Subject: Robot arm for spraying moulds

Hello,

We build machines that mould polyurethane shoe soles and sell them from a catalogue to small shoe factories. Workers still spray release agent into the hot moulds by hand. We want to offer a six-axis industrial robot arm that does it, delivered as a spraying station. We expect to sell 1,200 a year.

The arm carries 5 kg, gun included, with the centre of gravity up to 200 mm ahead of the tool flange and 50 mm to one side. It reaches 1.44 m from its vertical axis to the wrist centre, at the height of our moulds, 0.9 m above the floor. It serves moulds on both sides, so it must swing 150° each way. We need 100°/s on the three main axes and 250°/s on the wrist axes. Coming back to a taught point from either side, the tool flange should land within 2 mm. If the power fails, the arm must hold its pose.

Some things are fixed. The tool flange follows ISO 9409-1-40-4-M6. Our gun weighs 2.5 kg and has two M8 threads 88 mm apart. Our stirred 12-litre pressure tank stands on three feet with 9 mm holes on a 284 mm circle, and belongs beside the arm with its air regulator and motor switch. Three 8 mm hoses run from tank to gun. The floor has four M20 anchors, 620 × 590 mm apart. The control cabinet is a separate job; it feeds 3.45 kW of motors at 230 V through two cables with size 10 B plugs.

The air is full of sticky mist, and the machines run two shifts. The whole station may weigh 550 kg, because it often stands on a raised platform.

Without the cabinet, it should cost us no more than €15,000. Processes and suppliers are up to you.

Kind regards,
Purchasing, moulding machines

## Design

## What the mould asks of the arm

Reach and height set the links. I take a 600 mm lower arm, leaning up to 70° from upright, and a forearm of 720 mm whose axis lies 120 mm above the elbow. The shoulder is 150 mm ahead of the vertical axis. Reach is 150 + 600 × sin 70° + √(720² + 120²) = 1,444 mm. The wrist is then 205 mm above the shoulder. A 195 mm pedestal puts the shoulder at 670 mm, so full reach falls at 875 mm, close to the moulds. Without the pedestal it would fall at 680 mm.

The payload acts 285 mm ahead of the bend axis and 50 mm to the side: 5 × 9.81 × 0.289 = 14 Nm.

## Keeping weight off the elbow

| Choice | Kept | Rejected, and why |
|---|---|---|
| Elbow drive | Motor at the shoulder, with a 170 mm crank and a 600 mm rod | Motor at the elbow: motor and last gear alone weigh 11 kg and add 61 Nm to the shoulder |
| Balance | Two extension springs | Counterweight on a 300 mm tail: at 70° of lean, 340 Nm needs 123 kg, which takes the station past 550 kg |
| Main reducers | Three-stage spur train | Bought precision reducers: less play, but at an assumed €1,000 each they take a fifth of the cost aim |
| Number of stages | Three | Two: 10.7 to 1 each, so a 14-tooth pinion of module 2 needs a 300 mm wheel instead of 187 mm |
| Wrist motors | Behind the elbow | At the wrist: 7.3 kg at 720 mm adds 52 Nm to the elbow |

Crank, rod, lower arm and elbow housing form a parallelogram, so the forearm keeps its angle when only the shoulder moves. The linkage must stay within 65° of square. There, at the drive's peak, the rod carries 800 / (0.17 × cos 65°) = 11 kN. Its 38 × 3 mm tube sees 34 MPa.

## One gear train, used three times

Waist, shoulder and elbow each have the same 0.9 kW motor and the same train: 92/14 × 71/17 × 71/17 = 114.6 to 1. At 2,300 rpm that gives 120°/s. At 92% efficiency, 3.8 Nm becomes 400 Nm. Sharing it means 3,600 of each motor pinion and main gear a year.

| Axis | Needed | Rated / peak | Main bearings |
|---|---|---|---|
| Waist | about 420 Nm to stop 60 kg m² in 0.3 s (estimate) | 400 / 800 Nm | crossed-roller ring, 90 × 210 mm |
| Shoulder | about 210 Nm at worst, with springs (estimate) | 400 / 800 Nm | two taper rollers, 80 mm bore |
| Elbow | about 110 Nm (estimate) | 400 / 800 Nm | as shoulder; spherical rollers in the rod |
| Roll | 14 Nm | 22 / 40 Nm | two 100 mm ball bearings |
| Bend | 16.7 Nm | 18 / 32 Nm | two 10 mm ball bearings on one side, one of 20 mm on the other |
| Turn | 2.5 Nm | 6 / 14 Nm | two 20 mm ball bearings |

At full reach I estimate 490 Nm of weight on the shoulder, more than the rated torque. Each spring is then stretched 155 mm and pulls about 1 kN on a 170 mm lever, so the pair takes some 340 Nm. At less lean they pull less, which is why up to about 210 Nm is left for the drive.

The cost aim also rules out grinding the tooth flanks. Teeth are hobbed 0.03 mm thin to leave room for hardening distortion, and 0.06 mm on the motor pinion, which must fit any case. The other pinions are sorted by tooth thickness and picked to their measured centres. The play that remains is the price.

## Three drives through one tube

The roll motor turns the 105 mm forearm tube through two spur pairs. Bend and turn each use a toothed belt, one of two concentric shafts, a spur pair and a bevel pair: 80/18 × 42/18 × 54/12 = 46.7 to 1. Turn adds a 1 to 1 mitre pair, whose torque also loads the bend drive. Current limits hold the torques down to spare the last gears.

Bend must hold its load all through a shift. The offset to one side loads it through the mitre pair, so the payload takes 5 × 9.81 × (0.285 + 0.05) = 16.4 Nm, and the wrist's own weight about 0.3 Nm more. A rating of 16 Nm would fall 0.7 Nm short, so I set it to 18 Nm. The motor then gives 18 / 46.7 = 0.39 Nm, or 0.43 Nm with losses, of its 0.8 Nm. The belt pulls 0.43 / 0.0086 = 50 N, about half of what 9 mm of it bears. The bevel pinion carries 18 / 4.5 = 4 Nm, which is 490 N at its mean radius of 8.1 mm. Taken twice, for shock and uneven contact, that makes some 380 MPa at the tooth root and 1,320 MPa on the flank. Case-hardened 16MnCr5 bears about 600 and 1,500 MPa, so a face of 8 mm is wide enough for the rating. At the 32 Nm peak the same sum gives some 680 and 1,760 MPa, which the teeth stand only a limited number of times. That number must be set against the peaks in a working life; if it falls short, the current limit must come down or the face grow. The spur teeth are loaded less.

The roll gears run in grease. A floor in the next casting keeps it off the belts.

## Castings, bar and sheet at 1,200 a year

| Pieces | Material | Process | What it asks of the shape |
|---|---|---|---|
| Base, turning frame, deck, gear cases and covers | grey iron | sand casting, milling, boring | 1.5° draft, 3 mm stock on most machined faces |
| Crank | ductile iron | sand casting | plain flat plate, no core |
| Lower arm, elbow and wrist housings | aluminium A356 | cored sand casting | even walls, room for cables or shafts |
| Hub and waist caps, motor lids, wrist drive covers, belt housing, motor plate | aluminium A356 | gravity die casting | open on one side, no loose cores |
| Gears | 16MnCr5 | hobbing; milling for bevels; case hardening | ground bores and seats |
| Shafts, bearing pins, tool flange | 42CrMo4 | turning, grinding | steps that mostly fall from a shoulder toward the ends |
| Rod eyes and tube | S355 | forging, sawing, welding | bearing seats bored after welding |
| Pedestal, tank stand | S235 | cutting, welding | plates and tube posts |
| Hose boom | aluminium 5052 | laser, bending, welding | open channel |

Iron keeps the gear centres stiff up to the shoulder. Beyond it nearly every casting is aluminium, because weight there costs torque and counts toward the 550 kg.

Motors, bearings, seals, springs, belts, gun and tank are bought.

## Wires inside, spray hoses outside

The harness lies in a loop in the base, rises through the hollow waist shaft and climbs inside the lower arm. Loop and rise are 950 mm long, so at 170° of swing it twists 170 / 0.95 = 179° per metre on average. An acetal bell mouth keeps it off the iron. The spray hoses stay outside, in three clamps on a boom above the elbow, so they can be changed without opening the arm. A separate stand carries the tank, regulator and switch.

Lip seals close the joints, and a cap covers the waist shaft against mist.

## Putting it together and keeping it running

Wheels and bearing rings are pressed onto the pinion shafts at the bench. The roller bearings come apart, so each finished shaft slides into its case. The order is base and waist, gear cases, lower arm and crank, trains and covers, then the complete forearm, rod, harness and springs. The robot goes onto its pedestal whole.

For service, the wrist comes off with four M5 screws. Side windows show the belts, a cock and a sump plug drain the waist's oil, and two hatches reach the harness in the lower arm.

## Check against the brief

| Target | Verdict |
|---|---|
| 5 kg at 200 / 50 mm | Wrist axes met by calculation: with the offset to one side and the wrist's own weight, bend needs 16.7 Nm against 18 rated. The drag of the spray hoses isn't in that sum: it has to be measured, and their routing changed if it takes more than the 1.3 Nm left. Shoulder load to be tested. |
| 1.44 m at 0.9 m height | Met: 1,443 mm, with the linkage 62° off square. |
| 150° each way | Joint met: 170°. The tank stand lies inside the reach, so programs must avoid it. As one wrong program could knock over or burst the tank, the cabinet's specification demands a safety-rated zone that stops the arm short of the stand. This protection is still missed, because the measuring board in the base must report the joint angles to the same safety level: its circuit has to be designed so that no single fault can pass on a wrong angle unnoticed. Hose slack to be tested. |
| 100°/s, main axes | Met: 120°/s. |
| 250°/s, wrist axes | Met singly: 280°/s. Moving together, bend and turn can be limited to a sum of about 380°/s, less with roll. |
| Return within 2 mm | To be tested. Waist gear play of 3 arc minutes alone gives 1.3 mm at the flange. |
| Hold without power | Met by calculation: each main brake holds 8 × 114.6 = 917 Nm, enough even without springs, and each wrist brake at least 46 Nm. |
| Flange, gun, tank, anchors, plugs | Met: four M6 on 40 mm, gun holes 88 mm apart, tank feet on 284 mm, anchor holes at 620 × 590 mm, two size 10 B sockets. The flange's recess is 6.5 mm deep, because the standard asks for at least 6 mm: with 4 mm, a tool's centring boss could hold it 2 mm off the face. The screw in the flange's centre is seated deep enough to stay below the recess. Beside its washer the neck keeps a wall of 2.2 mm, where the bend drive's peak of 32 Nm on 0.63 cm³ makes 51 MPa. Tripled for the notch, that is about a third of the fatigue strength of tempered 42CrMo4. |
| 230 V, 3.45 kW | Met: 3 × 0.9 + 3 × 0.25 kW. |
| 550 kg | Met by the mass budget: 225 robot + 188 pedestal + 7 boom and gun + 55 stand = 475 kg. |
| Mist, two shifts | To be tested. The life of the main gears and bearings is still to be calculated. The buyer must also say whether the release agent can burn: if so, motors and switches need explosion protection, which the model lacks. |
| €15,000 | Not costed: made and bought parts must be priced before release. The shared train, unground flanks and cast housings serve it. |

Two weak spots need life tests: the harness, which bends tightly under the bell mouth, and the bevel teeth, which are milled and superfinished instead of generated and lapped.

The model that follows shows the measuring board without the circuit that the tank's protection needs. I won't release the station until that circuit is designed and the zone has stopped the arm in a test.

design.py (build123d, millimetres) builds the pieces and their assembly, and ends with product, the parts list, where each made piece names the folder of its shop programs. Its other words: bodies: what moves as one, the first standing still; joins: how the copies of a body hold; joints: a tree, each at 0 in the pose drawn; loops: pins that close a linkage; couples: gears, screws, belts and cables; springs: their two ends; order: each copy with the way it comes from, and how far; show: about six seconds of the product at work; stands: false if it is held, hung or bolted down; mounted: what a wall, door or bench holds; yearly: how many are made in a year; spec: the ratings, loads, sizes and flows of such a product; turn: leaves its place by turning; drives: what moves each axis; tools: tool points with their payload; harnesses: wires and cables with their ends, holds and runs, cut to length; tolerances: datums, sizes and fits that matter, by piece. Part 1 of 5:

FILE: design.py
"""Six-axis parallel-rod robot, 5 kg and 1.44 m, on its pedestal, with hose boom, spray gun and supply stand."""

import math
from bisect import bisect
from collections import defaultdict, namedtuple
from contextlib import contextmanager
from functools import cache
from itertools import accumulate

from build123d import *


Gear = namedtuple("Gear", "module teeth shift thin", defaults=[0, 0.03])  # thin: what comes off each tooth's thickness
Bevel = namedtuple("Bevel", "module teeth shift mate face")  # mate: the teeth of the other gear
Ring = namedtuple("Ring", "bore outside width")
Key = namedtuple("Key", "width length proud")  # square, with round ends; proud: how far it stands out of the shaft
Holes = namedtuple("Holes", "kind d depth plane points", defaults=[[(0, 0)]])  # drill, dimple, tap, ream, seat, bore, pocket, groove, recess or sink, down from the plane
Flat = namedtuple("Flat", "plane height discs", defaults=[None])  # a milled floor: all that stands above it, or what lies within the discs
Break = namedtuple("Break", "plane discs")  # a chamfer, milled round the outline of a face
Sheet = namedtuple("Sheet", "discs thickness holes windows", defaults=[()])  # holes: (x, y, diameter); windows: outlines
Round = namedtuple("Round", "start outside inside edge", defaults=[(), 0.5])  # steps of (diameter, z of its end[, diameter at its end])


def polar(radius, angle, centre=(0, 0)):
    return (centre[0] + radius * math.cos(math.radians(angle)), centre[1] + radius * math.sin(math.radians(angle)))


def circle_of(radius, count, start=0, centre=(0, 0)):
    return [polar(radius, start + 360 * k / count, centre) for k in range(count)]


def corners(x, y, centre=(0, 0)):
    return [(centre[0] + i * x, centre[1] + j * y) for i, j in ((1, 1), (-1, 1), (-1, -1), (1, -1))]


def heading(a, b):
    return math.degrees(math.atan2(b[1] - a[1], b[0] - a[0]))


def apart(a, b):
    """The centre distance of two spur gears."""
    return a.module * (a.teeth + b.teeth) / 2


def between(a, to_a, b, to_b, side):
    """The point at the given distances from a and b, left (1) or right (-1) of the line from a to b."""
    span = math.dist(a, b)
    return polar(to_a, heading(a, b) + side * math.degrees(math.acos((to_a**2 + span**2 - to_b**2) / (2 * to_a * span))), a)


def above(z):
    return Plane.XY.offset(z)


def below(z):
    """A face that looks down; its y is the piece's -y."""
    return Plane((0, 0, z), x_dir=(1, 0, 0), z_dir=(0, 0, -1))


def flank(y):
    """A side face at y that looks away from the middle; its y is the piece's z on the near side, and -z on the far side."""
    return Plane((0, y, 0), x_dir=(1, 0, 0), z_dir=(0, math.copysign(1, y), 0))


def flipped(points, hand=-1):
    return [(p[0], hand * p[1], *p[2:]) for p in points]


def shifted(points, by):
    return [(x + by[0], y + by[1]) for x, y in points]


def rounded(points, radius):
    return [(x, y, radius) for x, y in points]


def draft(height):
    return abs(height) * math.tan(math.radians(DRAFT))


def tip_d(gear):
    return gear.module * (gear.teeth + 2 + 2 * gear.shift)


def keyseat(key, d, z):
    """On the +x side of a shaft of diameter d, its middle at z."""
    half = (key.length - key.width) / 2
    return Flat(Plane((d / 2 + key.proud - key.width, 0, z), x_dir=(0, 0, 1), z_dir=(1, 0, 0)), key.width, rounded([(-half, 0), (half, 0)], key.width / 2))


def mark(at, out):
    """A calibration dimple. Two of them stand in line across a joint at its zero, which tells the controller the motor's turn"""
    return Holes("dimple", 3, 1.5, Plane(at, z_dir=out))


# ---------------------------------------------------------------- sizes

PITCH = {2.5: 0.45, 3: 0.5, 4: 0.7, 5: 0.8, 6: 1, 8: 1.25, 10: 1.5, 12: 1.75, 16: 2, 20: 1.5, 27: 1.5, 30: 1.5}
TAP_DRILL = {2.5: 2.05, 3: 2.5, 4: 3.3, 5: 4.2, 6: 5, 8: 6.8, 10: 8.5, 12: 10.2, 16: 14, 27: 25.5}
DRAFT = 1.5
LEAD_IN = 0.4
EDGE_BREAK, BREAK_DEPTH, SHEET_BREAK = 0.8, 1.5, 0.4  # on plates and castings, and how deep the chamfer mill's tip runs there; on bent sheet
STOCK = 3  # on the machined faces of castings
SEAT, TIGHT, SLIP = 0.01, 0.03, -0.04  # what a shaft has over its bearing, a pressed hub and a pilot bore

CORD, GROOVE_W, GROOVE_DEPTH = 2, 3, 1.5  # O-rings in faces, squeezed by a quarter
END_PLAY, SHIM = 0.3, 0.5  # room behind a bearing that must not be clamped; a shim as drawn, picked at assembly

# Axes
PEDESTAL_H = 195
SHOULDER_AHEAD, SHOULDER_H = 150, 475
LOWER_ARM, CRANK, ELBOW_RISE, FOREARM, FLANGE_OUT = 600, 170, 120, 720, 85
BASE_TURN, LEAN = 14, 38
PAYLOAD = 5
WRIST_TORQUES = {"roll": (22, 40), "bend": (18, 32), "turn": (6, 14)}  # rated and peak, N m

# Bearings, seals and keys
BEARINGS = {"NJ202": Ring(15, 35, 11), "NJ203": Ring(17, 40, 12), "6804": Ring(20, 32, 7), "6803": Ring(17, 26, 5), "6900": Ring(10, 22, 6), "6001": Ring(12, 28, 8), "688": Ring(8, 16, 5),
            "61820": Ring(100, 125, 13), "32916": Ring(80, 110, 20), "32006": Ring(30, 55, 17), "22205": Ring(25, 52, 23)}
OUTPUT_SEAL, TUBE_SEAL = Ring(80, 100, 7), Ring(110, 125, 12)
TURN_SEAL, BEND_SEAL, FLANGE_SEAL = Ring(25, 35, 4), Ring(45, 52, 4), Ring(22, 28, 4)
INNER_ELBOW_SEAL, OUTER_ELBOW_SEAL = Ring(40, 47, 4), Ring(45, 55, 4)
GEAR_KEY, WHEEL_KEY, MOTOR_KEY, ROLL_KEY = Key(12, 28, 4), Key(6, 14, 2.5), Key(4, 20, 1.5), Key(4, 12, 1.6)
CROSS_KEY, SMALL_KEY, FINE_KEY = Key(3, 28, 1.2), Key(3, 10, 1.2), Key(2, 8, 0.8)

# Pedestal
FLOOR_AT, FLOOR_T, TOP_T, POST_D, POST_WALL = (15, 0), 30, 25, 114.3, 6
POST_H = PEDESTAL_H - FLOOR_T - TOP_T
FLOOR_PLATE, ANCHORS, ANCHOR_D = rounded(corners(345, 330, FLOOR_AT), 5), corners(310, 295, FLOOR_AT), 22
TOP_PLATE = [(5, 0, 312), (215, -300, 20), (345, -232, 12), (345, 232, 12), (215, 300, 20)]
SLING_HOLES, SLING_D = [(-205, -160), (-205, 160)], 55
FEET = [(-242, 0), (210, -195), (210, 195)]
FLOOR_HOLES = [Holes("drill", ANCHOR_D, FLOOR_T, above(FLOOR_T), ANCHORS)]
TOP_HOLES = [Holes("tap", 16, TOP_T, above(TOP_T), FEET)]


def plate_edges(discs, thickness):
    return [Break(above(thickness), discs), Break(below(0), flipped(discs)[::-1])]


FLOOR_EDGES, ANCHOR_SINKS = plate_edges(FLOOR_PLATE, FLOOR_T), Holes("sink", ANCHOR_D + 2 * EDGE_BREAK, 0, above(FLOOR_T), ANCHORS)
TOP_EDGES = plate_edges(TOP_PLATE, TOP_T) + [Holes("sink", SLING_D + 2 * EDGE_BREAK, 0, face, SLING_HOLES) for face in (above(TOP_T), below(0))]

# Main gear train of axes 1 to 3. Heights run outward from the end face of the output shaft.
MAIN_GEAR, OUTPUT_PINION, LAY_WHEEL, LAY_PINION = Gear(2, 92, -0.3), Gear(2, 14, 0.3), Gear(1.5, 71), Gear(1.5, 17)
MOTOR_PINION = LAY_PINION._replace(thin=0.06)  # it must run in any gear case, and 1/27 of its play reaches the joint
LAST_STAGE, LAY_STAGE = apart(MAIN_GEAR, OUTPUT_PINION), apart(LAY_WHEEL, LAY_PINION)
GEAR_AT, GEAR_FACE, WHEEL_FACE = 33, 30, 16
OUTPUT_BOSS, LAY_BOSS, SLOW_WHEEL_AT, FAST_WHEEL_AT = 30, 63, 66, 86
JOINT, COVER_TOP, HUB_TOP, MOTOR_FACE = 105, 123, 125, 137
# The shafts stand on fixed, bored centres, and nothing is set. Pinions are sorted by tooth thickness in steps of 0.01 and picked to the measured centres and wheel.
# That leaves 0.06 of play in a mesh, and 0.02 at the high spot of a wheel that runs out 0.05: 3 minutes of arc at the joint, which weight takes up on axes 2 and 3.
HUB_D, GEAR_BORE, WHEEL_BORE, CABLE_BORE = 80, 88, 20, 42
HUB_BOLTS, HUB_DOWEL, HUB_PILOT = circle_of(30, 6, 30), [(30, 0)], 2
OUTPUT_SHAFT = Round(0, [(HUB_D + SLIP, 3), (HUB_D + SEAT, 32), (GEAR_BORE + 0.05, GEAR_AT + GEAR_FACE), (96, 70), (88, JOINT), (HUB_D + SEAT, HUB_TOP)], [(CABLE_BORE, HUB_TOP)], 0.8)
OUTPUT_SHAFT_CUTS = [keyseat(GEAR_KEY, GEAR_BORE, GEAR_AT + GEAR_FACE / 2), Holes("drill", 11, HUB_TOP, below(0), HUB_BOLTS), Holes("ream", 8, 11, below(0), HUB_DOWEL)]
BORE_CAP, BOLT_SEAL = 7, Ring(10, 16, 1.5)  # on axes 2 and 3 they keep the oil out of the shaft's bore and bolt holes
MAIN_GEAR_BLANK = Round(0, [(tip_d(MAIN_GEAR), GEAR_FACE)], [(GEAR_BORE, GEAR_FACE)])
LAY_WHEEL_BLANK = Round(0, [(tip_d(LAY_WHEEL), WHEEL_FACE)], [(WHEEL_BORE, WHEEL_FACE)])


# Both shafts run in roller bearings that come apart. The inner rings go on at the bench, and the small ones pass the teeth of the wheel beside them
OUTPUT_BEARING, LAY_BEARING, COVER_BEARING = "NJ203", "NJ202", "NJ202"


def pinion_shaft(gear, ring, boss, wheel_at):
    upper = BEARINGS[COVER_BEARING]
    return Round(boss - ring.width, [(ring.bore + SEAT, boss), (21, boss + 1), (tip_d(gear), wheel_at), (WHEEL_BORE + TIGHT, wheel_at + WHEEL_FACE), (WHEEL_BORE - 0.2, JOINT),
                                     (upper.bore + SEAT, JOINT + upper.width)])


OUTPUT_PINION_BLANK = pinion_shaft(OUTPUT_PINION, BEARINGS[OUTPUT_BEARING], OUTPUT_BOSS, SLOW_WHEEL_AT)
LAY_PINION_BLANK = pinion_shaft(LAY_PINION, BEARINGS[LAY_BEARING], LAY_BOSS, FAST_WHEEL_AT)
OUTPUT_PINION_KEYSEAT, LAY_PINION_KEYSEAT = (keyseat(WHEEL_KEY, WHEEL_BORE, z + WHEEL_FACE / 2 + 0.5) for z in (SLOW_WHEEL_AT, FAST_WHEEL_AT))
MOTOR_SHAFT_D, MOTOR_SHAFT = 12, 52
MOTOR_PINION_BLANK = Round(0, [(tip_d(MOTOR_PINION), WHEEL_FACE + 2), (21, 30)], [(MOTOR_SHAFT_D, 30)])

# Main motor, from its flange outward; its connection box points along +x
MOTOR_SQUARE, MOTOR_BOLTS, MOTOR_FLANGE, MOTOR_PILOT, MOTOR_D = rounded(corners(42.5, 42.5), 10), circle_of(60, 4, 45), 10, 80, 100
MOTOR_BOX, BOX_FROM, BOX_TO = [(0, 0, 54), (66, 0, 44)], 138, 164
LID_SCREWS = [polar(47, 130), polar(47, -130), polar(37, 50, (66, 0)), polar(37, -50, (66, 0))]
POWER_SOCKET, RESOLVER_SOCKET = (82, -12), (82, 12)
MOTOR_KEYSEAT = keyseat(MOTOR_KEY, MOTOR_SHAFT_D, 15 - MOTOR_SHAFT)
LID_T, MOTOR_RING, LID_PAD = 8, 88, rounded(corners(17, 16, (66, -6)), 2)  # the pad takes a label
LID_CUTS = [Flat(below(0), 2), Holes("drill", 4.5, LID_T, below(0), LID_SCREWS), Holes("sink", 9, 0, above(LID_T), LID_SCREWS)]

# Base, from the top of the pedestal; +x is its rear
BASE_UNDER, BASE_RIM, FOOT_H, BASE_WALL, RIB_UNDER = 6, 92, 36, 9, 40
BASE_PLINTH = [(0, 0, 219), (205, -160, 18), (205, 160, 18)]  # 438 across, to go on the mill
BOX_PLAN, BASE_BOX_H = rounded([(204, -162), (357, -162), (357, 162), (204, 162)], 14), 195
BOX_FRONT = 230  # the radius of its hollow front, which the frame passes by 7
BOX_TAPS = Holes("tap", 6, BASE_WALL, above(BASE_BOX_H), [(x, side * y) for side in (-1, 1) for x, y in ((234, 128), (234, 92))])  # for a cable bracket
# The cell's bonding lead goes under a screw, on a small bare flat that is milled on the plinth's side
BONDING_FACE = Plane(Rot(0, 0, 12.6) * Pos(100, -216.7, 27) * Rot(90, 0, 0))
BONDING_SEAT = Flat(below(FOOT_H), FOOT_H - BASE_UNDER, flipped(rounded([tuple(BONDING_FACE.from_local_coords((x, 0, 11)))[:2] for x in (-8, 8)], 11)))
BONDING_TAP = Holes("tap", 6, BASE_WALL, BONDING_FACE)
SLOPE_ANGLE = 48
SLOPE = Plane(Pos(316, 0, 132) * Rot(0, SLOPE_ANGLE, 0))  # x runs down the slope
PLATE_T, PLATE_OUTLINE, PLATE_SCREWS = 5, rounded(corners(66, 152), 6), corners(62, 146) + corners(62, 50)
WAIST_RING, WAIST_SPLIT = Ring(90, 210, 25), 147  # crossed-roller ring RU148
WAIST_AT = 105  # the end face of the fixed shaft
RING_TOP = BASE_RIM + WAIST_RING.width
INNER_BOLTS, RING_HOLES = circle_of(56, 12, 15), circle_of(93.5, 12, 30)
OUTER_BOLTS = RING_HOLES[1:]  # the output pinion stands over the first hole
STOP_RADIUS, STOP_FOOT = 190, 100
STOP_PIN = Round(-48, [(20.04, 54)], edge=1.5)  # mild enough to bend some 11 degrees and take the 90 J of a run-away; it is then renewed
BOTTOM_T, BOTTOM_COVER = 2, [(0, 0, 214), (172, -178, 6), (*FEET[1], -25), (357, -161, 8), (357, 161, 8), (*FEET[2], -25), (172, 178, 6)]
BOTTOM_SCREWS = [polar(203, a) for a in (90, 150, 210, 270)] + [(353, -157), (353, 157), (160, -170), (160, 170)]
SLEEVE = Round(0, [(46, BASE_UNDER), (25 + TIGHT, BASE_UNDER + 10)], [(17, BASE_UNDER + 10)])
BASE_CUTS = [Flat(below(BASE_UNDER), STOCK), Holes("drill", 18, FOOT_H, below(BASE_UNDER), FEET), Holes("seat", 25, 11, below(BASE_UNDER), FEET), Holes("tap", 5, 10, below(BASE_UNDER), BOTTOM_SCREWS),
             BONDING_SEAT, Holes("pocket", 32, STOCK, above(FOOT_H + STOCK), FEET), Flat(above(WAIST_AT + HUB_PILOT), STOCK, rounded(corners(40, 40), 20)),
             Holes("seat", HUB_D, HUB_PILOT, above(WAIST_AT + HUB_PILOT)), Holes("pocket", CABLE_BORE, 42, above(WAIST_AT)), Holes("tap", 10, 18, above(WAIST_AT), HUB_BOLTS),
             Holes("ream", 8, 10, above(WAIST_AT), HUB_DOWEL), Holes("tap", 8, 16, above(BASE_RIM), INNER_BOLTS), Holes("ream", 20, -STOP_PIN.start, above(STOP_FOOT), [(-STOP_RADIUS, 0)])]
# The harness turns from its loop into the shaft over a slippery bell mouth, and touches no iron there
BASE_BOSS, FUNNEL_D, FUNNEL_BORE, FUNNEL_FLARE, FUNNEL_LIP, FUNNEL_NECK = 68, 96, 36, 40, 35, 20
FUNNEL_FLANGE, FUNNEL_SEAT, FUNNEL_SCREWS = 119, BASE_BOSS - 8, circle_of(53.5, 3)
FUNNEL_HOLES = Holes("drill", 5.5, BASE_BOSS - FUNNEL_SEAT, above(BASE_BOSS), FUNNEL_SCREWS)
FUNNEL_TAPS = Holes("tap", 5, 10, below(BASE_BOSS), FUNNEL_SCREWS)
# A collar round the funnel ties the ribs to the hub and to each other, so that they take the arm's tipping moment over their whole depth
COLLAR_INSIDE, COLLAR_OUTSIDE = 62, 74  # radii at its root
RING_LAND = 70  # the radius to which the inner ring lies on the base
SLOPE_WINDOW, SLOPE_TAPS = rounded(corners(21, 122, (311, 0)), 12), Holes("tap", 5, 9, SLOPE, PLATE_SCREWS)
BASE_TOOLING = Holes("drill", 8, 10, above(88), [polar(96, side * a) for a in (15, 70, 97, 150) for side in (1, -1)])  # they hold it on the mill

# Turning frame and its deck; +x is the arm's rear
WAIST_MOTOR = (130, -54)  # to one side, so that the parallel rod passes it with the arm right back
WAIST_OUTPUT = polar(LAST_STAGE, 30)
WAIST_LAY = between(WAIST_OUTPUT, LAY_STAGE, WAIST_MOTOR, LAY_STAGE, 1)
FRAME_UNDER, SHELF_UNDER, FRAME_WALL = RING_TOP - 3, 160, 8
DECK_UNDER, DECK_TOP = WAIST_AT + JOINT, WAIST_AT + COVER_TOP
BOWL_FOOT, BOWL_RIM = rounded([(-4, -4), (4, -4), (4, 4), (-4, 4)], 107), [(-80, -115, 45), (48, -90, 70), (48, 90, 70), (-80, 115, 45)]
SHELF = [(20, 0, 80), (*WAIST_MOTOR, 85), (*WAIST_LAY, 68), (140, 98, 18), (86, 128, 18)]
DECK_BOLTS = [(-112, -38), (-112, 38), (94, -124), (150, -123), (200, -32), (142, 102), (87, 132)]
DECK_DOWELS = [(-112, 0), (190, -94)]
CASE_FOOT_X, CASE_FOOT_Y, CASE_DOWEL_Y = (-82, 35), (88, 128), 108
CASE_FOOT_BOLTS = [(x, side * y) for side in (-1, 1) for x in CASE_FOOT_X for y in CASE_FOOT_Y]
CASE_FOOT_DOWELS = [(x, side * CASE_DOWEL_Y) for side in (-1, 1) for x in CASE_FOOT_X]
DRAIN, DECK_FILLER, MAST_SCREWS = [(135, -72), (158, -36)], [(-80, 30)], [polar(64, a) for a in (0, 130, 230)]
STOP_LUG, STOP_LUG_D, STOP_LUG_TIP = (STOP_RADIUS, 0), 30, 140  # it meets the base's pin at 172 degrees
FRAME_FLOOR = WAIST_AT + OUTPUT_BOSS
SUMP = Plane(Pos(0, 133, FRAME_FLOOR + 3) * Rot(-90, 0, 0))  # the cock empties the shelf, and a plug on the far side the sump under the main gear
SUMP_BOSS, SUMP_DRAIN = rounded(corners(9, 12, (0, 118)), 6), [Holes("pocket", 20, 4, SUMP.offset(4)), Holes("tap", 12, 24, SUMP)]
BASE_MARK, FRAME_MARK = mark((-118, 0, 111), (0, 0, 1)), mark((-114, 0, 124), (-1, 0, 0))


def blind_seats(name, plane, points, play=0, kind="seat"):
    """Seats for a bearing, their floors relieved for the inner ring."""
    ring = BEARINGS[name]
    return [Holes(kind, ring.outside, ring.width + play, plane, points), Holes("pocket", round(0.8 * ring.outside), 1, plane.offset(-ring.width - play), points)]


def motor_seat(plane, at, turn):
    return [Holes("seat", MOTOR_PILOT, 4, plane, [at]), Holes("groove", MOTOR_RING + CORD, GROOVE_DEPTH, plane, [at]),
            Holes("pocket", 36, MOTOR_FACE - JOINT - 3.5, plane.offset(-4), [at]), Holes("tap", 8, 12, plane, circle_of(60, 4, 45 + turn, at))]


FRAME_CUTS = [Holes("drill", 9, 24, below(FRAME_UNDER - STOCK), flipped(OUTER_BOLTS)),
              Flat(above(DECK_UNDER), STOCK), Holes("tap", 10, 18, above(DECK_UNDER), DECK_BOLTS), Holes("ream", 8, 10, above(DECK_UNDER), DECK_DOWELS),
              *blind_seats(OUTPUT_BEARING, above(FRAME_FLOOR), [WAIST_OUTPUT], kind="bore"), *blind_seats(LAY_BEARING, above(WAIST_AT + LAY_BOSS), [WAIST_LAY]),
              Holes("seat", OUTPUT_SEAL.outside, OUTPUT_SEAL.width, above(FRAME_FLOOR)), Holes("pocket", 14, 9, above(FRAME_FLOOR), OUTER_BOLTS),
              Holes("pocket", 14, DECK_UNDER - FRAME_FLOOR, above(DECK_UNDER), RING_HOLES[5:6]),  # lets the front bolt's head past the wall
              Flat(below(FRAME_UNDER), STOCK), Holes("seat", WAIST_RING.outside, 3, below(FRAME_UNDER)), Holes("pocket", WAIST_SPLIT + 8, 2, below(RING_TOP)),
              Holes("pocket", 92, 10, below(RING_TOP + 2)),
              Holes("pocket", 28, 1, below(SHELF_UNDER), flipped(DRAIN)), Holes("tap", 12, 8, below(SHELF_UNDER + 1), flipped(DRAIN))]
GUARD = Plane(Pos(WAIST_MOTOR[0] + MOTOR_BOX[1][0], WAIST_MOTOR[1], DECK_TOP + STOCK) * Rot(0, 0, -35))  # a strip that shields the waist motor's plugs
GUARD_W, GUARD_LINE, GUARD_SCREWS = 24, [(-5, 0), (40, 0), (40, 143)], [(2, 0), (13, 0)]
GUARD_TAPS = Holes("tap", 5, 9, GUARD, GUARD_SCREWS)
DECK_HOLES, FILLER_TAP = Holes("drill", 11, 24, above(DECK_TOP + STOCK), DECK_BOLTS + CASE_FOOT_BOLTS), Holes("tap", 12, 18, above(DECK_TOP), DECK_FILLER)
DECK_CUTS = [Flat(below(DECK_UNDER), STOCK), *blind_seats(COVER_BEARING, below(DECK_UNDER), flipped([WAIST_OUTPUT, WAIST_LAY]), play=END_PLAY),
             Holes("ream", 8, 11, below(DECK_UNDER), flipped(DECK_DOWELS)),
             Flat(above(WAIST_AT + MOTOR_FACE), STOCK), *motor_seat(above(WAIST_AT + MOTOR_FACE), WAIST_MOTOR, 0),
             Flat(above(DECK_TOP), STOCK, rounded(corners(102, 170, (-40, 0)), 12)), Holes("ream", 8, 10, above(DECK_TOP), CASE_FOOT_DOWELS),
             Holes("pocket", 18, 6, above(DECK_TOP + STOCK), DECK_BOLTS), Holes("seat", OUTPUT_SEAL.outside, OUTPUT_SEAL.width, above(DECK_TOP)),
             Holes("pocket", 92, 12, above(DECK_TOP - OUTPUT_SEAL.width)), Holes("tap", 5, 10, above(DECK_TOP), MAST_SCREWS)]

# Shoulder gear case as on the near side: x to the rear, y up, z outward
HUB_Y, CASE_BACK, CASE_FLOOR, CASE_WALL = 60, 4, 12, 7
CASE_FOOT = DECK_TOP - SHOULDER_H
CASE = [(0, 0, 138), (-108, -244, -120), (37, CASE_FOOT + 14, 19), (203, CASE_FOOT + 14, 19), (152, -78, 70)]
CASE_CORE = [(x, y + 9 * (k in (2, 3)), r) for k, (x, y, r) in enumerate(CASE)]  # raised at the foot, whose wall is 11 after milling
TRAIN_ANGLE = -45
CASE_OUTPUT, CASE_MOTOR = polar(LAST_STAGE, TRAIN_ANGLE), polar(192, TRAIN_ANGLE)
CASE_LAY = between(CASE_OUTPUT, LAY_STAGE, CASE_MOTOR, LAY_STAGE, 1)
TUNNEL, TUNNEL_D = polar(POWER_SOCKET[0], TRAIN_ANGLE, CASE_MOTOR), 25  # the motor's cables pass through the case
RIM_ANGLES = (50, 90, 130, 172, 214)
RIM_BOLTS = [polar(125, a) for a in RIM_ANGLES] + [(130, 33), (209, -101), (150, -233), (48, -231), (-1, -165)]
RIM_DOWELS, COVER_TAPS, BOLT_LAND = [polar(125, 151), (118, -233)], [polar(123, 66), (198, -69)], 28  # the blind taps take the handles that lift the cover off
RIM_COUNTERBORE, CAP_SCREWS = 15, circle_of(73, 3, 15)
# Where a counterbore runs out into the cover's rounded edge, a second chamfer, set outward, breaks its lip
RIM_LIPS = [polar(2, outward, at) for at, outward in zip(RIM_BOLTS[-1:] + RIM_BOLTS, (216, *RIM_ANGLES, 40, 0))]
OIL_PLUGS = [polar(104, 72), polar(100, 184), (85, -205), (174, -50)]
CASE_DRAINS = [(95, -224), (-76, -44)]
ARM_STOPS, STOP_BOSS, STOP_SLEEVE = [(-112, -4), (112, -4)], 54, Ring(19.6, 36, 20)  # two padded pins in the near case; the arm's tail meets them just past 70 degrees
ARM_STOP_HOLES, CASE_MARK = Holes("bore", 20, 40, below(CASE_BACK), flipped(ARM_STOPS)), mark((*polar(135.8, 105), 24), (*polar(1, 105), 0))
LUG_PAD, LUG_BOLTS, BREATHER_AT = 142, [(-16, 97), (16, 97)], 63
LUG_LAND = rounded([(-25.2, 57), (25.2, 57), (26.6, JOINT - 3), (-26.6, JOINT - 3)], 3)


def breather_tap(hand):
    return Holes("tap", 6, CASE_WALL + 0.5, Plane(Rot(0, 0, hand * 118) * Pos(CASE[0][2] - draft(JOINT + STOCK - BREATHER_AT), 0, BREATHER_AT) * Rot(0, 90 + DRAFT, 0)))


def case_cuts(hand):
    """hand: 1 on the near side, -1 on the far side."""
    foot, pad = flank(hand * CASE_FOOT), flank(hand * LUG_PAD)
    return [Flat(above(JOINT), STOCK), Holes("tap", 8, 18, above(JOINT), flipped(RIM_BOLTS, hand)), Holes("ream", 8, 10, above(JOINT), flipped(RIM_DOWELS, hand)),
            Holes("seat", 110, OUTPUT_BOSS - CASE_FLOOR, above(OUTPUT_BOSS)),
            Holes("bore", OUTPUT_SEAL.outside, CASE_FLOOR - CASE_BACK + 0.5, above(CASE_FLOOR)),
            *blind_seats(OUTPUT_BEARING, above(OUTPUT_BOSS), flipped([CASE_OUTPUT], hand)), *blind_seats(LAY_BEARING, above(LAY_BOSS), flipped([CASE_LAY], hand)),
            Flat(foot, 5), Holes("tap", 10, 20, foot, flipped([(x + SHOULDER_AHEAD, y - HUB_Y) for x in CASE_FOOT_X for y in CASE_FOOT_Y], hand)),
            Holes("ream", 8, 11, foot, flipped([(x + SHOULDER_AHEAD, CASE_DOWEL_Y - HUB_Y) for x in CASE_FOOT_X], hand)),
            Flat(pad, 5), Holes("tap", 8, 16, pad, flipped(LUG_BOLTS, -hand)), Break(pad, flipped(LUG_LAND, -hand)[::-hand]),
            Holes("drill", TUNNEL_D, JOINT - CASE_BACK, below(CASE_BACK), flipped([TUNNEL], -hand)), Holes("sink", TUNNEL_D + 2 * EDGE_BREAK, 0, below(CASE_BACK), flipped([TUNNEL], -hand)),
            Holes("tap", 12, CASE_FLOOR - CASE_BACK, below(CASE_BACK), flipped(CASE_DRAINS, -hand))]


def cover_cuts(hand):
    cap_land = [disc for screw in CAP_SCREWS for disc in ((*screw, 13), (0, 0, 72))]
    return [Holes("drill", 9, 21, below(JOINT - STOCK), flipped(RIM_BOLTS, -hand)), Flat(below(JOINT), STOCK), Holes("ream", 8, 11, below(JOINT), flipped(RIM_DOWELS, -hand)),
            Holes("drill", TUNNEL_D, 18, below(JOINT), flipped([TUNNEL], -hand)), Holes("seat", 110, HUB_TOP + STOCK - JOINT + 0.5, below(JOINT)),
            *blind_seats(COVER_BEARING, below(JOINT), flipped([CASE_OUTPUT, CASE_LAY], -hand), play=END_PLAY),
            Flat(above(MOTOR_FACE), STOCK), *motor_seat(above(MOTOR_FACE), *flipped([CASE_MOTOR], hand), TRAIN_ANGLE),
            Flat(above(HUB_TOP), STOCK, flipped(cap_land, hand)[::hand]), Holes("tap", 6, 12, above(HUB_TOP), flipped(CAP_SCREWS, hand)),
            Holes("pocket", RIM_COUNTERBORE, 9, above(COVER_TOP), flipped(RIM_BOLTS, hand)), Holes("pocket", 20, 1, above(COVER_TOP), flipped(OIL_PLUGS, hand)),
            *(Holes("sink", d + 2 * EDGE_BREAK, 0, above(COVER_TOP), flipped(points, hand)) for d, points in ((RIM_COUNTERBORE, RIM_BOLTS), (TUNNEL_D, [TUNNEL]))),
            Holes("sink", RIM_COUNTERBORE + 1.5, 1.4, above(COVER_TOP), flipped(RIM_LIPS, hand)),
            Holes("tap", 12, 9, above(COVER_TOP - 1), flipped(OIL_PLUGS, hand)), Holes("tap", 8, 9, above(COVER_TOP), flipped(COVER_TAPS, hand))]


CAP_D, CAP_H, CAP_EAR, CAP_RING = 134, 21, 10, 118
CAP_CUTS = [Flat(below(0), 2), Holes("drill", 6.6, CAP_EAR + 2, below(0), flipped(CAP_SCREWS)), Holes("pocket", 110.5, SHIM, below(0)),
            Holes("groove", CAP_RING + CORD, GROOVE_DEPTH, below(0)), Holes("pocket", 11, 2, above(CAP_EAR + 2), CAP_SCREWS)]

# Lower arm, from the shoulder axis: z toward the elbow, x to the rear. Rows: z, front, rear, half width, fullness
ARM_ROWS = [(0, -54, 34, 40, 4), (75, -85, 27, 41, 4), (150, -98, 21, 41, 4), (225, -97, 20, 41, 4), (300, -92, 20, 41, 4),
            (375, -86, 20, 40, 4), (450, -80, 20, 40, 4), (525, -66, 20, 39, 4), (LOWER_ARM, -30, 20, 38, 4)]
ARM_HALF, ARM_WALL, ARM_HUB_D, ARM_HEAD_D = 42, 10, 118, 70
ARM_HUB_AT, HUB_BLEND = (-9, 0), [(-12, 20, 46), (-25, 68, 46)]  # the blend leads the drive's torque from the hub into the near wall
FAR_HUB_D, FAR_HUB_AT = 104, (-15, 0)  # off the axis, so that the rod passes it with the crank 70 degrees down
ARM_TAIL, TAIL_Y = [(0, 0, 38), (0, -102, 14)], 57
HUB_WAY, HUB_WAY_Y = [*rounded([(-80, -9), (-80, -136), (80, -136), (80, 46), (-4, 96), (-62, 96)], 8), (-53, 5, -5)], (-22, 10)  # the cables' way in
HEAD_WAY, HEAD_WAY_Y = [*rounded([(-48, 519), (-2, 519), (60, 560), (60, 650), (-76, 650), (-76, 561)], 8), (-52, 547, -5)], (-18, 18)  # and out
WAY_ROUND, WEB_FROM, WEB_TO = 6, 110, 230  # beside the way in, the near wall is 19 thick, and runs out to 10: 55 MPa at the drive's peak
FRONT_BUFFER = Plane((-77, 0, 490), x_dir=(0, 0, 1), z_dir=(-1, 0, 0))
REAR_PAD_AT, REAR_PAD, REAR_PAD_W = Pos(25.5, 0, 424) * Rot(0, 66, 0), rounded([(-13, -4), (-13, -9), (18, -22), (13, -4)], 4), 35
REAR_BUFFER = Plane(REAR_PAD_AT * Rot(-DRAFT, 0, 0) * Pos(0, 20, 0))  # the rod's upper eye meets it at 65.6 degrees, 5 before metal meets
BUFFER_D, BUFFER_H, REAR_BUFFER_H, BUFFER_STUD = 25, 20, 15, 10
SPINDLE_PILOT, PILOT_FROM = 28, 34
PIVOT_FROM = 16  # where the crank's bearing begins; it takes up to 9 kN of the rod's force and bears 44
# Two covered hatches in the far wall. The harness is drawn through the arm, and through each a clip is closed round it and screwed to the near wall
HATCHES, HATCH_R, HATCH_HALF, HATCH_RIM, HATCH_T = [(-40, 240), (-33, 415)], 24, 18, 8, 2
HATCH_SCREWS, CLIP_SEAT, CLIP_SCREWS, CLIP_TURNS = [(0, -51), (0, 51)], -20, [(-26, 228), (-41, 430)], (0, 180)
HATCH_PAD, HATCH_UNDER = rounded([(0, -28), (0, 28)], HATCH_R + HATCH_RIM), 33  # the pads are cored out from inside, to keep the wall even
HATCH_SHEET = Sheet([(x, y, r - 1) for x, y, r in HATCH_PAD], HATCH_T, rounded(HATCH_SCREWS, 5.5))
CLIP_TAPS = Holes("tap", 6, 12, flank(1).offset(CLIP_SEAT - 1), flipped(CLIP_SCREWS))
HUB_LAND, HEAD_LAND = rounded(corners(2, 2, ARM_HUB_AT), 60), rounded(corners(2, 2, (0, LOWER_ARM)), 36)
ARM_CUTS = [Flat(flank(ARM_HALF), STOCK, HUB_LAND), Flat(flank(ARM_HALF), STOCK, flipped(HEAD_LAND)[::-1]),
            *blind_seats("22205", flank(ARM_HALF), [(0, 0)], ARM_HALF - PIVOT_FROM - BEARINGS["22205"].width + END_PLAY), Holes("pocket", 32, 6, flank(PIVOT_FROM - 1)),
            *(Flat(flank(ARM_HALF), STOCK, [(x + u, v - z, r + 4) for u, v, r in HATCH_PAD]) for x, z in HATCHES),
            *(Break(flank(ARM_HALF), [(x + u, v - z, r + 1 - draft(ARM_HALF - 20)) for u, v, r in HATCH_PAD]) for x, z in HATCHES),
            Holes("tap", 5, 10, flank(ARM_HALF), flipped([p for at in HATCHES for p in shifted(HATCH_SCREWS, at)])),
            Flat(flank(-HUB_Y - HUB_PILOT), STOCK, HUB_LAND), Holes("seat", HUB_D, HUB_PILOT, flank(-HUB_Y - HUB_PILOT)), Holes("tap", 10, 28, flank(-HUB_Y), HUB_BOLTS),
            Holes("ream", 8, 10, flank(-HUB_Y), HUB_DOWEL), Flat(flank(-ARM_HALF), STOCK, HEAD_LAND),
            *(Holes(kind, d, y - floor, flank(side * y), [(0, -side * LOWER_ARM)])
              for side in (1, -1) for kind, d, y, floor in (("seat", SPINDLE_PILOT, ARM_HALF, PILOT_FROM), ("tap", 27, PILOT_FROM, HEAD_WAY_Y[1])))]
ARM_MARKS = [mark((-39, -41, 146), (0, -1, 0)), mark((0, 38, 536), (0, 1, 0))]
BUFFER_TAPS = [Holes("tap", 8, 12, seat) for seat in (FRONT_BUFFER, REAR_BUFFER)]
ARM_TOOLING = Holes("drill", 8, 2 * ARM_HALF, flank(-ARM_HALF), [(-58, 162), (-62, 328), (-9, 492)])  # they hold the arm on the mill

# Crank and parallel rod
# The rod takes 11 kN at the drive's peak and 65 degrees off square. Its sealed spherical roller bearings bear 44 kN at rest
CRANK_Y, ROD_Y, ROD_D, ROD_WALL, ROD_BEARING, ROD_RACE = 44, 22, 38, 3, BEARINGS["22205"], 46
CRANK_BACK, PIN_FACE, ROD_HALF = CRANK_Y - HUB_Y, CRANK_Y - ROD_Y, ROD_BEARING.width / 2
CRANK_OUTLINE, CRANK_PIN_SCREWS = [(0, 0, 52), (CRANK, 0, 35)], circle_of(22, 6)
CRANK_CUTS = [Flat(below(CRANK_BACK), STOCK), Holes("seat", 25, 21.5, below(CRANK_BACK), [(0, 0), (CRANK, 0)]), Flat(above(HUB_PILOT), STOCK),
              Holes("seat", HUB_D, HUB_PILOT, above(HUB_PILOT)), Holes("tap", 10, -CRANK_BACK, above(0), HUB_BOLTS), Holes("ream", 8, 10, above(0), HUB_DOWEL),
              *(Holes(kind, d, depth, above(HUB_PILOT), shifted(CRANK_PIN_SCREWS, (CRANK, 0))) for kind, d, depth in (("drill", 6.6, HUB_PILOT - CRANK_BACK), ("pocket", 11, 8)))]
# The pivot pin is pressed into the crank, and a screw draws its collar against it. Heights run from the arm's middle
PIVOT_PIN = Round(PIVOT_FROM, [(ROD_BEARING.bore + SEAT, PIVOT_FROM + ROD_BEARING.width), (31, 40.5), (44, CRANK_Y), (25 + 0.04, HUB_Y - 0.5)])
PIVOT_TAP, PIVOT_WASHER = Holes("tap", 12, 23, above(HUB_Y - 0.5)), Ring(13, 35, 5)
PIN_CLIP, EYE_CLIP = Ring(23.9, 30, 1.2), Ring(46, 55, 2)  # DIN 471 for 25 and DIN 472 for 52
CRANK_PIN = Round(-15.5, [(24.9, -ROD_HALF - 1.3), (PIN_CLIP.bore, -ROD_HALF), (ROD_BEARING.bore + SEAT, ROD_HALF), (31, 15.5), (58, PIN_FACE), (25 - SEAT, 34)], edge=0.2)
CRANK_PIN_TAPS = Holes("tap", 6, 6.5, above(PIN_FACE), CRANK_PIN_SCREWS)
# The upper pin is a shaft that lies in both cheeks of the elbow housing
SHAFT_PAD, SHAFT_TIP, SHAFT_HEAD, ROD_SHAFT_SCREWS = 67, -59, 5, circle_of(20, 3)
ROD_SHAFT = Round(SHAFT_TIP - ROD_Y, [(24 - SEAT, -ROD_HALF), (ROD_BEARING.bore + SEAT, ROD_HALF), (30 - SEAT, SHAFT_PAD - ROD_Y), (50, SHAFT_PAD + SHAFT_HEAD - ROD_Y)])
ROD_SHAFT_HOLES = Holes("drill", 5.5, SHAFT_HEAD, above(ROD_SHAFT.outside[-1][1]), ROD_SHAFT_SCREWS)
SLEEVE_L, SLEEVE_LAND = 27.15, 44  # two lie between the bearing and a land on the near cheek, so that the first can be slipped into the eye
ROD_SLEEVE = Round(0, [(30, SLEEVE_L)], [(24.2, SLEEVE_L)], 0.3)
# The forged eye, with its neck along x. The tube is butt-welded over the spigot with a root gap, and both eyes are bored afterwards
EYE_D, EYE_FACES, EYE_NECK, EYE_SPIGOT, ROOT_GAP, FORGE_STOCK, FORGE_DRAFT = 68, (-17.5, 14.5), 48, 57, 1.5, 1.5, 6
ROD_EYE_FACES = [Holes("pocket", EYE_D + 3, 3, above(EYE_FACES[1] + 3)), Holes("pocket", EYE_D + 3, FORGE_STOCK, below(EYE_FACES[0] - FORGE_STOCK)),
                 Holes("pocket", 46, EYE_FACES[1] - EYE_FACES[0] + 0.5, below(EYE_FACES[0]))]
ROD_EYE_END, SPIGOT_D = Flat(Plane.YZ.offset(EYE_SPIGOT), 5), ROD_D - 2 * ROD_WALL - 0.1
ROD_EYE_BORES = [Holes("seat", ROD_BEARING.outside - 2 * SEAT, ROD_HALF - EYE_FACES[0], below(EYE_FACES[0])), Holes("recess", EYE_CLIP.outside, 2.15, below(-ROD_HALF - 2.15))]

# Balancing springs and the lugs that anchor them
ANCHOR_UP, SPRING_Y, SPRING_D, SPRING_WIRE, SPRING_PITCH, SPRING_FREE = 170, 105, 46, 6.5, 8.5, 326
COIL_FROM, GUIDE_FROM, GUIDE_TO, BALL_W = 42, 67, 340, 16
GUIDE_TUBE_D, GUIDE_TUBE_WALL, GUIDE_ROD_D = 18, 1.8, 14
ELBOW_AT = polar(LOWER_ARM, 90 - LEAN)
SPRING_SPAN = math.dist((0, ANCHOR_UP), ELBOW_AT)
SPRING_FITTED = SPRING_SPAN - 2 * COIL_FROM
SPRING_TURNS = (SPRING_FITTED - SPRING_WIRE) / SPRING_PITCH
# The plugs screw into the coil by a 60 degree thread
PLUG_NECK, PLUG_END, PLUG_CREST, PLUG_ROOT, PLUG_FLOOR = 55, 85, 38, SPRING_D - 2 * SPRING_WIRE + TIGHT, 3.9
PLUG_RUN_OUT = COIL_FROM + (SPRING_WIRE + SPRING_PITCH) / 2


def spring_plug(guide_d):
    return Round(30, [(24, 36, 40), (SPRING_D, COIL_FROM), (PLUG_ROOT - 0.3, PLUG_NECK), (PLUG_CREST, PLUG_END)], [(0, GUIDE_FROM), (guide_d + 0.1, PLUG_END)], 0)


PLUG_THREAD = Holes("tap", 12, 27, below(30))
LUG_W, LUG_T, LUG_R, LUG_BEND, LUG_HOLE_D = 56, 6, 13.5, 35, 32
LUG_INSIDE, LUG_TOE, LUG_KNEE, LUG_TOP = 69, 109, 44, 64  # from the output shaft's end, and the pad; the top from its bend
LUG_HOLES = [Holes("drill", 9, LUG_T, Plane.XZ, LUG_BOLTS), Holes("drill", 12.5, LUG_T, below(LUG_INSIDE), [(0, LUG_PAD - ANCHOR_UP)])]

# Elbow housing, from the elbow axis: x to the rear, z up
BARREL_FROM, BARREL_TO, BARREL_D, BARREL_BORE = -210, 40, 140, 117
FORK_GAP, CHEEK, ELBOW_BOSS, BOOM_PAD, ELBOW_BOSS_D, BOOM_PAD_D = 45, 66, 74, 85, 72, 24
CHEEK_OUTLINE = [(-112, 104, 8), (0, 0, 55), (100, -20, 40), (CRANK + 2, -2, 30), (58, 44, -20), (30, 104, 8)]
FORK_ROOM = [(-100, 90, 32), (0, 0, 80), (100, -20, 65), (205, -20, 30), (215, 22, 20), (22, 48, -6), (6, 90, 10)]
CHEEK_DISH = [(62, -28, 16), (105, -28, 16), (130, -4, 12), (58, -2, 12)]
BOOM_BOLTS = [(-133, ELBOW_RISE), (0, ELBOW_RISE)]
# Each spindle is centred by a ground pilot and drawn against its collar; its bearing is packed with grease between two lip seals
CUP_AT, CONE_END, NUT_AT, LOCK_NUT = 51, 68, 75, Ring(30, 45, 7)
SPINDLE = Round(18, [(27, 31), (24.5, PILOT_FROM), (SPINDLE_PILOT - SEAT, ARM_HALF), (INNER_ELBOW_SEAL.bore, CUP_AT - 1), (30 + SEAT, 71.5), (27.5, 74.5), (30, 84),
                     (26, 94), (17, SPRING_Y - BALL_W / 2), (12 + SEAT, SPRING_Y + BALL_W / 2 - 0.2)])
SPINDLE_THREADS = [(27, 18, 31), (30, 84, 74.5)]  # diameter, and from the tip to the relief
SEAL_RING = Round(CONE_END, [(37.5, CONE_END + 1), (OUTER_ELBOW_SEAL.bore, NUT_AT)], [(30.05, NUT_AT)], 0.3)
SPINDLE_HOLE = Holes("tap", 8, 17, above(SPINDLE.outside[-1][1]))
SPINDLE_FLATS = [Flat(Plane((side * 11, 0, 90.5), x_dir=(0, 0, 1), z_dir=(side, 0, 0)), 2, rounded(corners(1, 10), 4)) for side in (1, -1)]

# Wrist drive behind the elbow: x across to the far side, y up, z to the rear from the housing's end
DRIVE = Plane.YZ.offset(BARREL_TO).shift_origin((BARREL_TO, 0, ELBOW_RISE))
# These meshes have 0.06 of play; here too each pinion is picked to the measured centres and wheel
ROLL_GEAR, ROLL_PINION, ROLL_WHEEL, SMALL_PINION, WRIST_WHEEL = Gear(1, 121, -0.4), Gear(1, 13, 0.4), Gear(0.8, 96), Gear(0.8, 18), Gear(0.8, 42)
ROLL_MOTOR, BEND_MOTOR, TURN_MOTOR = (24, 51), (-49, -28.3), (49, -28.3)
ROLL_SEAT, CIRCLIP = 25, Ring(91.5, 108, 3)  # the rear bearing's depth; DIN 471 for a 95 mm shaft
IDLER = between((0, 0), apart(ROLL_GEAR, ROLL_PINION), ROLL_MOTOR, apart(ROLL_WHEEL, SMALL_PINION), -1)
DRIVE_OUTLINE = [(-74, -54, 12), (0, 0, 76), (74, -54, 12), (103, -1, 12), (*IDLER, 53), (72, 75, 12), (50, 78, 12), (-2, 80, 12), (0, 0, 76), (-74, -1, 12)]
# The roll gears run in grease in the cover; the floor of the belt housing shuts them off from the belts, which run dry
GEAR_ROOM, GEAR_FLOOR, GREASE_WAY = [(*IDLER, 43), (*ROLL_MOTOR, 13)], 8, (44, 0)
BELT_ROOM, IDLER_WELL = [(*BEND_MOTOR, 16), (*TURN_MOTOR, 16), (0, 0, 43)], [(*IDLER, 15), (94, 24, 9), (68, 56, 9)]
# The belt room runs out to a window on each side, where the belt is led onto its pulley and its tension is measured
BELT_WAY = [(-100, BEND_MOTOR[1], 15), (120, TURN_MOTOR[1], 15), (61, -7.3, -6), (0, 0, 43), (-61, -7.3, -6)]
DRIVE_BOLTS, DRIVE_DOWELS = [(-32, -62), (32, -62), (104, -2), (72, 76), (-30, 62), (-66, 20)], [(-64, -50), (64, -50)]
COVER_PLATE, COVER_BAND, COVER_H, PLATE_FLOOR, DRIVE_H, BAND_STEP = 18, 22, 40, 50, 64, 4
IDLER_SEAT = 43  # the roll pinion's rear bearing lies ahead of the tapped holes for the roll motor
WHEEL_COLLAR = 16  # on the roll wheel and the turn wheel, where the keyway runs through it
BEND_BELT_AT, TURN_BELT_AT, BELT_W, BELT_T, BELT_PITCH, SMALL_TEETH, LARGE_TEETH = 24.5, 37, 9, 1.2, 3, 18, 80  # HTD 3M
WRIST_MOTOR, WRIST_MOTOR_L, WRIST_BOLT, WRIST_PILOT, WRIST_SHAFT = 72, 146, 29, 50, 40
BELT_SLIDE = 2  # each way, in the slots of a motor's flange
WRIST_MOTORS = [ROLL_MOTOR, BEND_MOTOR, TURN_MOTOR]


def drive_flank(k, inset, z):
    """The drafted flat side that follows corner k of the drive's outline, at its middle; its y runs to the rear."""
    a, b = DRIVE_OUTLINE[k], DRIVE_OUTLINE[(k + 1) % len(DRIVE_OUTLINE)]
    return Plane(Pos((a[0] + b[0]) / 2, (a[1] + b[1]) / 2, z) * Rot(0, 0, heading(a, b)) * Pos(0, inset - a[2]) * Rot(90 - DRAFT, 0, 0))


BELT_WINDOWS = [drive_flank(k, BAND_STEP + draft((COVER_H - COVER_BAND) / 2), (COVER_BAND + COVER_H) / 2) for k in (2, 9)]
WINDOW_SCREWS, WINDOW_T = [(-22.5, 0), (22.5, 0)], 2
WINDOW_SHEET, WINDOW_TAPS = Sheet(rounded(corners(25, 6.5), 2), WINDOW_T, rounded(WINDOW_SCREWS, 3.4)), [Holes("tap", 3, 7, plane, WINDOW_SCREWS) for plane in BELT_WINDOWS]
GEAR_PLUG = Holes("tap", 6, 10.5, Plane((*polar(53, 10, IDLER), 12.5), z_dir=(*polar(1, 10), 0)))
GUIDE_BAR, GUIDE_BAR_L = (0, -70), 145
NOSE = Plane((BARREL_FROM, 0, ELBOW_RISE), x_dir=(0, 1, 0), z_dir=(-1, 0, 0))
# Holes that hold the housing on the mill
HOUSING_TOOLING = Holes("drill", 6.6, 29, DRIVE.offset(6), [(86, -30), (56, 78), (-78, -14), (104, 40), (10, 82), (-76, -56)])

# Those that come out on top, where a hand meets them, are countersunk on the flange's drafted front
TOOLING_SINKS = [Holes("sink", HOUSING_TOOLING.d + 2 * EDGE_BREAK, 0, Plane((BARREL_TO - 23.2 + draft(y), y, ELBOW_RISE + z), z_dir=(-1, 0, 0))) for y, z in HOUSING_TOOLING.points if z > 0]
HOUSING_CUTS = [Holes("pocket", BARREL_D + 8, 6, NOSE.offset(6)), Holes("seat", 125, 26, NOSE),
                Flat(DRIVE, 6, [(x, y, r + 3) for x, y, r in DRIVE_OUTLINE]), Holes("seat", 125, ROLL_SEAT + 13 + SHIM, DRIVE), Holes("pocket", 20, ROLL_SEAT, DRIVE, [IDLER]),
                Holes("tap", 6, 14, DRIVE, DRIVE_BOLTS), Holes("ream", 6, 8, DRIVE, DRIVE_DOWELS),
                *(cut for side in (-1, 1) for cut in (Flat(flank(side * ELBOW_BOSS), STOCK, rounded(corners(6, 6), 34)),
                                                      Holes("seat", OUTER_ELBOW_SEAL.outside, ELBOW_BOSS - CUP_AT, flank(side * ELBOW_BOSS)),
                                                      Holes("bore", INNER_ELBOW_SEAL.outside, CUP_AT - FORK_GAP + 1, flank(side * CUP_AT)),
                                                      Holes("pocket", 32, STOCK, flank(side * (BOOM_PAD + STOCK)), flipped(BOOM_BOLTS, -side)),
                                                      Holes("tap", 8, 17, flank(side * BOOM_PAD), flipped(BOOM_BOLTS, -side)))),
                Holes("pocket", 56, STOCK, flank(SHAFT_PAD + STOCK), [(CRANK, 0)]), Holes("seat", 30, SHAFT_PAD - FORK_GAP + 1, flank(SHAFT_PAD), [(CRANK, 0)]),
                Holes("pocket", 29.6, 2, flank(SLEEVE_LAND).offset(2 - 2 * SLEEVE_LAND), [(CRANK, 0)]),
                Holes("bore", 24, 1 - SHAFT_TIP - SLEEVE_LAND, flank(SLEEVE_LAND).offset(-2 * SLEEVE_LAND), [(CRANK, 0)]), Holes("tap", 5, 12, flank(SHAFT_PAD), shifted(ROD_SHAFT_SCREWS, (CRANK, 0)))]
HOUSING_CUTS += [Break(DRIVE, DRIVE_OUTLINE), *(Break(flank(side * y), [(x, -side * z, d / 2 + draft(STOCK))]) for side in (-1, 1)
                                                for y, d, points in ((ELBOW_BOSS, ELBOW_BOSS_D, [(0, 0)]), (BOOM_PAD, BOOM_PAD_D, BOOM_BOLTS)) for x, z in points)]
HOUSING_MARKS = [mark((0, CHEEK, -43), (0, 1, 0)), mark((BARREL_FROM + 9, BARREL_D / 2, ELBOW_RISE), (0, 1, 0))]
GEAR_COVER_CUTS = [Holes("drill", 6.6, COVER_PLATE + 4, below(-2), flipped(DRIVE_BOLTS)), Flat(below(0), 2), Holes("seat", 26, 5 + 2 * END_PLAY, below(0)), Holes("pocket", 22, COVER_PLATE - 4.5, below(5)),
                   Holes("seat", 22, 6, below(0), flipped([IDLER])), Holes("pocket", 18, 3, below(6), flipped([IDLER])), Holes("pocket", 8, GEAR_FLOOR + 1, below(0), flipped([GREASE_WAY])),
                   Holes("ream", 6, COVER_PLATE - 1, below(0), flipped(DRIVE_DOWELS)), Flat(above(COVER_PLATE), 2), Holes("ream", 6, 8, above(COVER_PLATE), DRIVE_DOWELS)]
BELT_HOUSING_CUTS = [Holes("drill", 6.6, COVER_H - COVER_PLATE + 4, below(COVER_PLATE - 2), flipped(DRIVE_BOLTS)), Flat(below(COVER_PLATE), 2),
                     Holes("pocket", 20, 5, below(COVER_PLATE), flipped([(0, 0), IDLER])), Holes("pocket", 18, COVER_H - COVER_PLATE + 1, below(COVER_PLATE), flipped([ROLL_MOTOR])),
                     Holes("ream", 6, 10, below(COVER_PLATE), flipped(DRIVE_DOWELS)), Flat(above(COVER_H), 2), Holes("ream", 6, 10.5, above(COVER_H), DRIVE_DOWELS)]
MOTOR_PLATE_CUTS = [Holes("drill", 6.6, 28, above(DRIVE_H + 2), DRIVE_BOLTS), Flat(below(COVER_H), 2), Holes("pocket", 28, IDLER_SEAT - COVER_H, below(COVER_H), flipped([IDLER])),
                    *blind_seats("688", below(PLATE_FLOOR), [(0, 0)], play=END_PLAY), *blind_seats("688", below(IDLER_SEAT), flipped([IDLER]), play=END_PLAY),
                    Holes("ream", 6, 9, below(COVER_H), flipped(DRIVE_DOWELS)),
                    Flat(above(DRIVE_H), 2), Holes("pocket", 11, 11, above(DRIVE_H), DRIVE_BOLTS),
                    Holes("seat", WRIST_PILOT, 3, above(DRIVE_H), [ROLL_MOTOR]),
                    Holes("pocket", WRIST_PILOT + 2 * BELT_SLIDE + 0.5, 3, above(DRIVE_H), [BEND_MOTOR, TURN_MOTOR]),  # these motors slide on their screws to tension the belts
                    Holes("pocket", 26, 12, above(DRIVE_H - 3), [BEND_MOTOR, TURN_MOTOR]), Holes("pocket", 18, DRIVE_H - COVER_H - 2.5, above(DRIVE_H - 3), [ROLL_MOTOR]),
                    Holes("tap", 5, 9.5, above(DRIVE_H), [p for at in WRIST_MOTORS for p in corners(WRIST_BOLT, WRIST_BOLT, at)] + [GUIDE_BAR])]
ROLL_GEAR_BLANK = Round(-ROLL_SEAT, [(106, 2 - ROLL_SEAT), (tip_d(ROLL_GEAR), 15 - ROLL_SEAT)], [(95, 15 - ROLL_SEAT)])
ROLL_PINION_BLANK = Round(1 - ROLL_SEAT, [(tip_d(ROLL_PINION), -1), (11.1, 0), (10 + SEAT, 28), (9.8, IDLER_SEAT), (8 + SEAT / 2, IDLER_SEAT + 5)], edge=0.3)
ROLL_PINION_KEYSEAT = keyseat(SMALL_KEY, 10, 22.5)
ROLL_WHEEL_BLANK = Round(6, [(WHEEL_COLLAR, GEAR_FLOOR + 1), (tip_d(ROLL_WHEEL), COVER_PLATE - 1), (18, 28)], [(10, 28)], 0.3)
SMALL_PINION_BLANK = Round(0, [(tip_d(SMALL_PINION), 10), (12, 18)], [(8, 18)], 0.3)
PINION_PIN, MOTOR_PIN_AT = 14, 51
ROLL_MOTOR_PINION = Round(GEAR_FLOOR + 0.7, [(tip_d(SMALL_PINION), COVER_PLATE + 1), (12, MOTOR_PIN_AT + 5)], [(8, MOTOR_PIN_AT + 5)], 0.3)
MOTOR_PIN_HOLE = Holes("drill", 3, 12, Plane.YZ.offset(6), [(0, MOTOR_PIN_AT)])
REAR_COVER = [(-77, -52.5, 9), (77, -52.5, 9), (77, 0, 9), (69, 17, -8), (52, 79, 9), (-4, 79, 9), (-33, 29, -20), (-77, 0, 9)]
REAR_COVER_H, REAR_WALL, GLAND_AT = 42, 4, (0, 0)
REAR_TAPS = [(29, 0)]  # in a wrist motor's rear face
WRIST_MOTOR_TURNS = {"roll": (ROLL_MOTOR, 90), "bend": (BEND_MOTOR, 180), "turn": (TURN_MOTOR, 0)}
REAR_SCREWS = [polar(REAR_TAPS[0][0], turn, at) for at, turn in WRIST_MOTOR_TURNS.values()]
REAR_COVER_CUTS = [Flat(below(0), 2), Holes("drill", 6.4, REAR_COVER_H, below(0), flipped(REAR_SCREWS)), Holes("pocket", 11, 30, above(REAR_COVER_H), REAR_SCREWS),
                   Holes("pocket", 25.4, REAR_WALL + 1, above(REAR_COVER_H), [GLAND_AT])]

# Forearm and wrist: along the forearm from the wrist centre to the rear
DRIVE_AT = FOREARM + BARREL_TO
TUBE_D, TUBE_BORE, WRIST_L = 105, 88, 130
TUBE_SHOULDER, GEAR_SEAT, TUBE_END = FOREARM + BARREL_FROM + 13, DRIVE_AT - ROLL_SEAT, DRIVE_AT - 1
# The lip seal of axis 4 runs on a hardened, plunge-ground sleeve, which is also the front bearing's shoulder
SEAL_SLEEVE = Round(FOREARM + BARREL_FROM, [(TUBE_SEAL.bore, TUBE_SHOULDER - 1.5), (TUBE_SEAL.bore, TUBE_SHOULDER, TUBE_SEAL.bore - 1.6)], [(100 - TIGHT, TUBE_SHOULDER)], 0.3)
FOREARM_TUBE = Round(WRIST_L, [(TUBE_D, SEAL_SLEEVE.start), (100 + SEAT, GEAR_SEAT), (95 + 0.05, GEAR_SEAT + 15), (CIRCLIP.bore, GEAR_SEAT + 18.15), (94.8, TUBE_END)],
                     [(TUBE_BORE + 1, WRIST_L + 32), (TUBE_BORE, TUBE_END)], 0.3)
WRIST_SCREW_R = 48.5
WRIST_PIN = [polar(WRIST_SCREW_R, 45)]  # it clocks the wrist on the tube
TUBE_CUTS = [keyseat(ROLL_KEY, 95, GEAR_SEAT + 7.5), Holes("tap", 5, 10, below(WRIST_L), circle_of(WRIST_SCREW_R, 4)), Holes("drill", 3, 7, below(WRIST_L), flipped(WRIST_PIN)),
             mark((TUBE_D / 2, 0, FOREARM + BARREL_FROM - 6), (1, 0, 0))]
BEVEL_PINION, BEVEL_WHEEL, MITRE = Bevel(1.5, 12, 0.4, 54, 8), Bevel(1.5, 54, -0.4, 12, 8), Bevel(1.75, 15, 0, 15, 6)
BEVEL_THIN = 0.02  # shims set every bevel mesh to just run free at its tightest spot, when new and after wear
PINION_Y = apart(WRIST_WHEEL, SMALL_PINION)
PINIONS = [(PINION_Y, 0), (-PINION_Y, 0)]
PINION_SEAT, SPUR_FROM, SPUR_TO, SPUR_FLOOR, WRIST_BACK = 46, 130, 150, 152, 170
REAR_BUSH_AT = DRIVE_AT + BEND_BELT_AT + 3
OUTER_SHAFT = Round(141, [(tip_d(SMALL_PINION), 151), (12.2, 163), (17 + SEAT, WRIST_BACK), (19, DRIVE_AT), (17 + SEAT, DRIVE_AT + BEND_BELT_AT - 1), (16.02, REAR_BUSH_AT + 8)],
                    [(10, 149), (9, REAR_BUSH_AT), (10, REAR_BUSH_AT + 8)], 0.3)
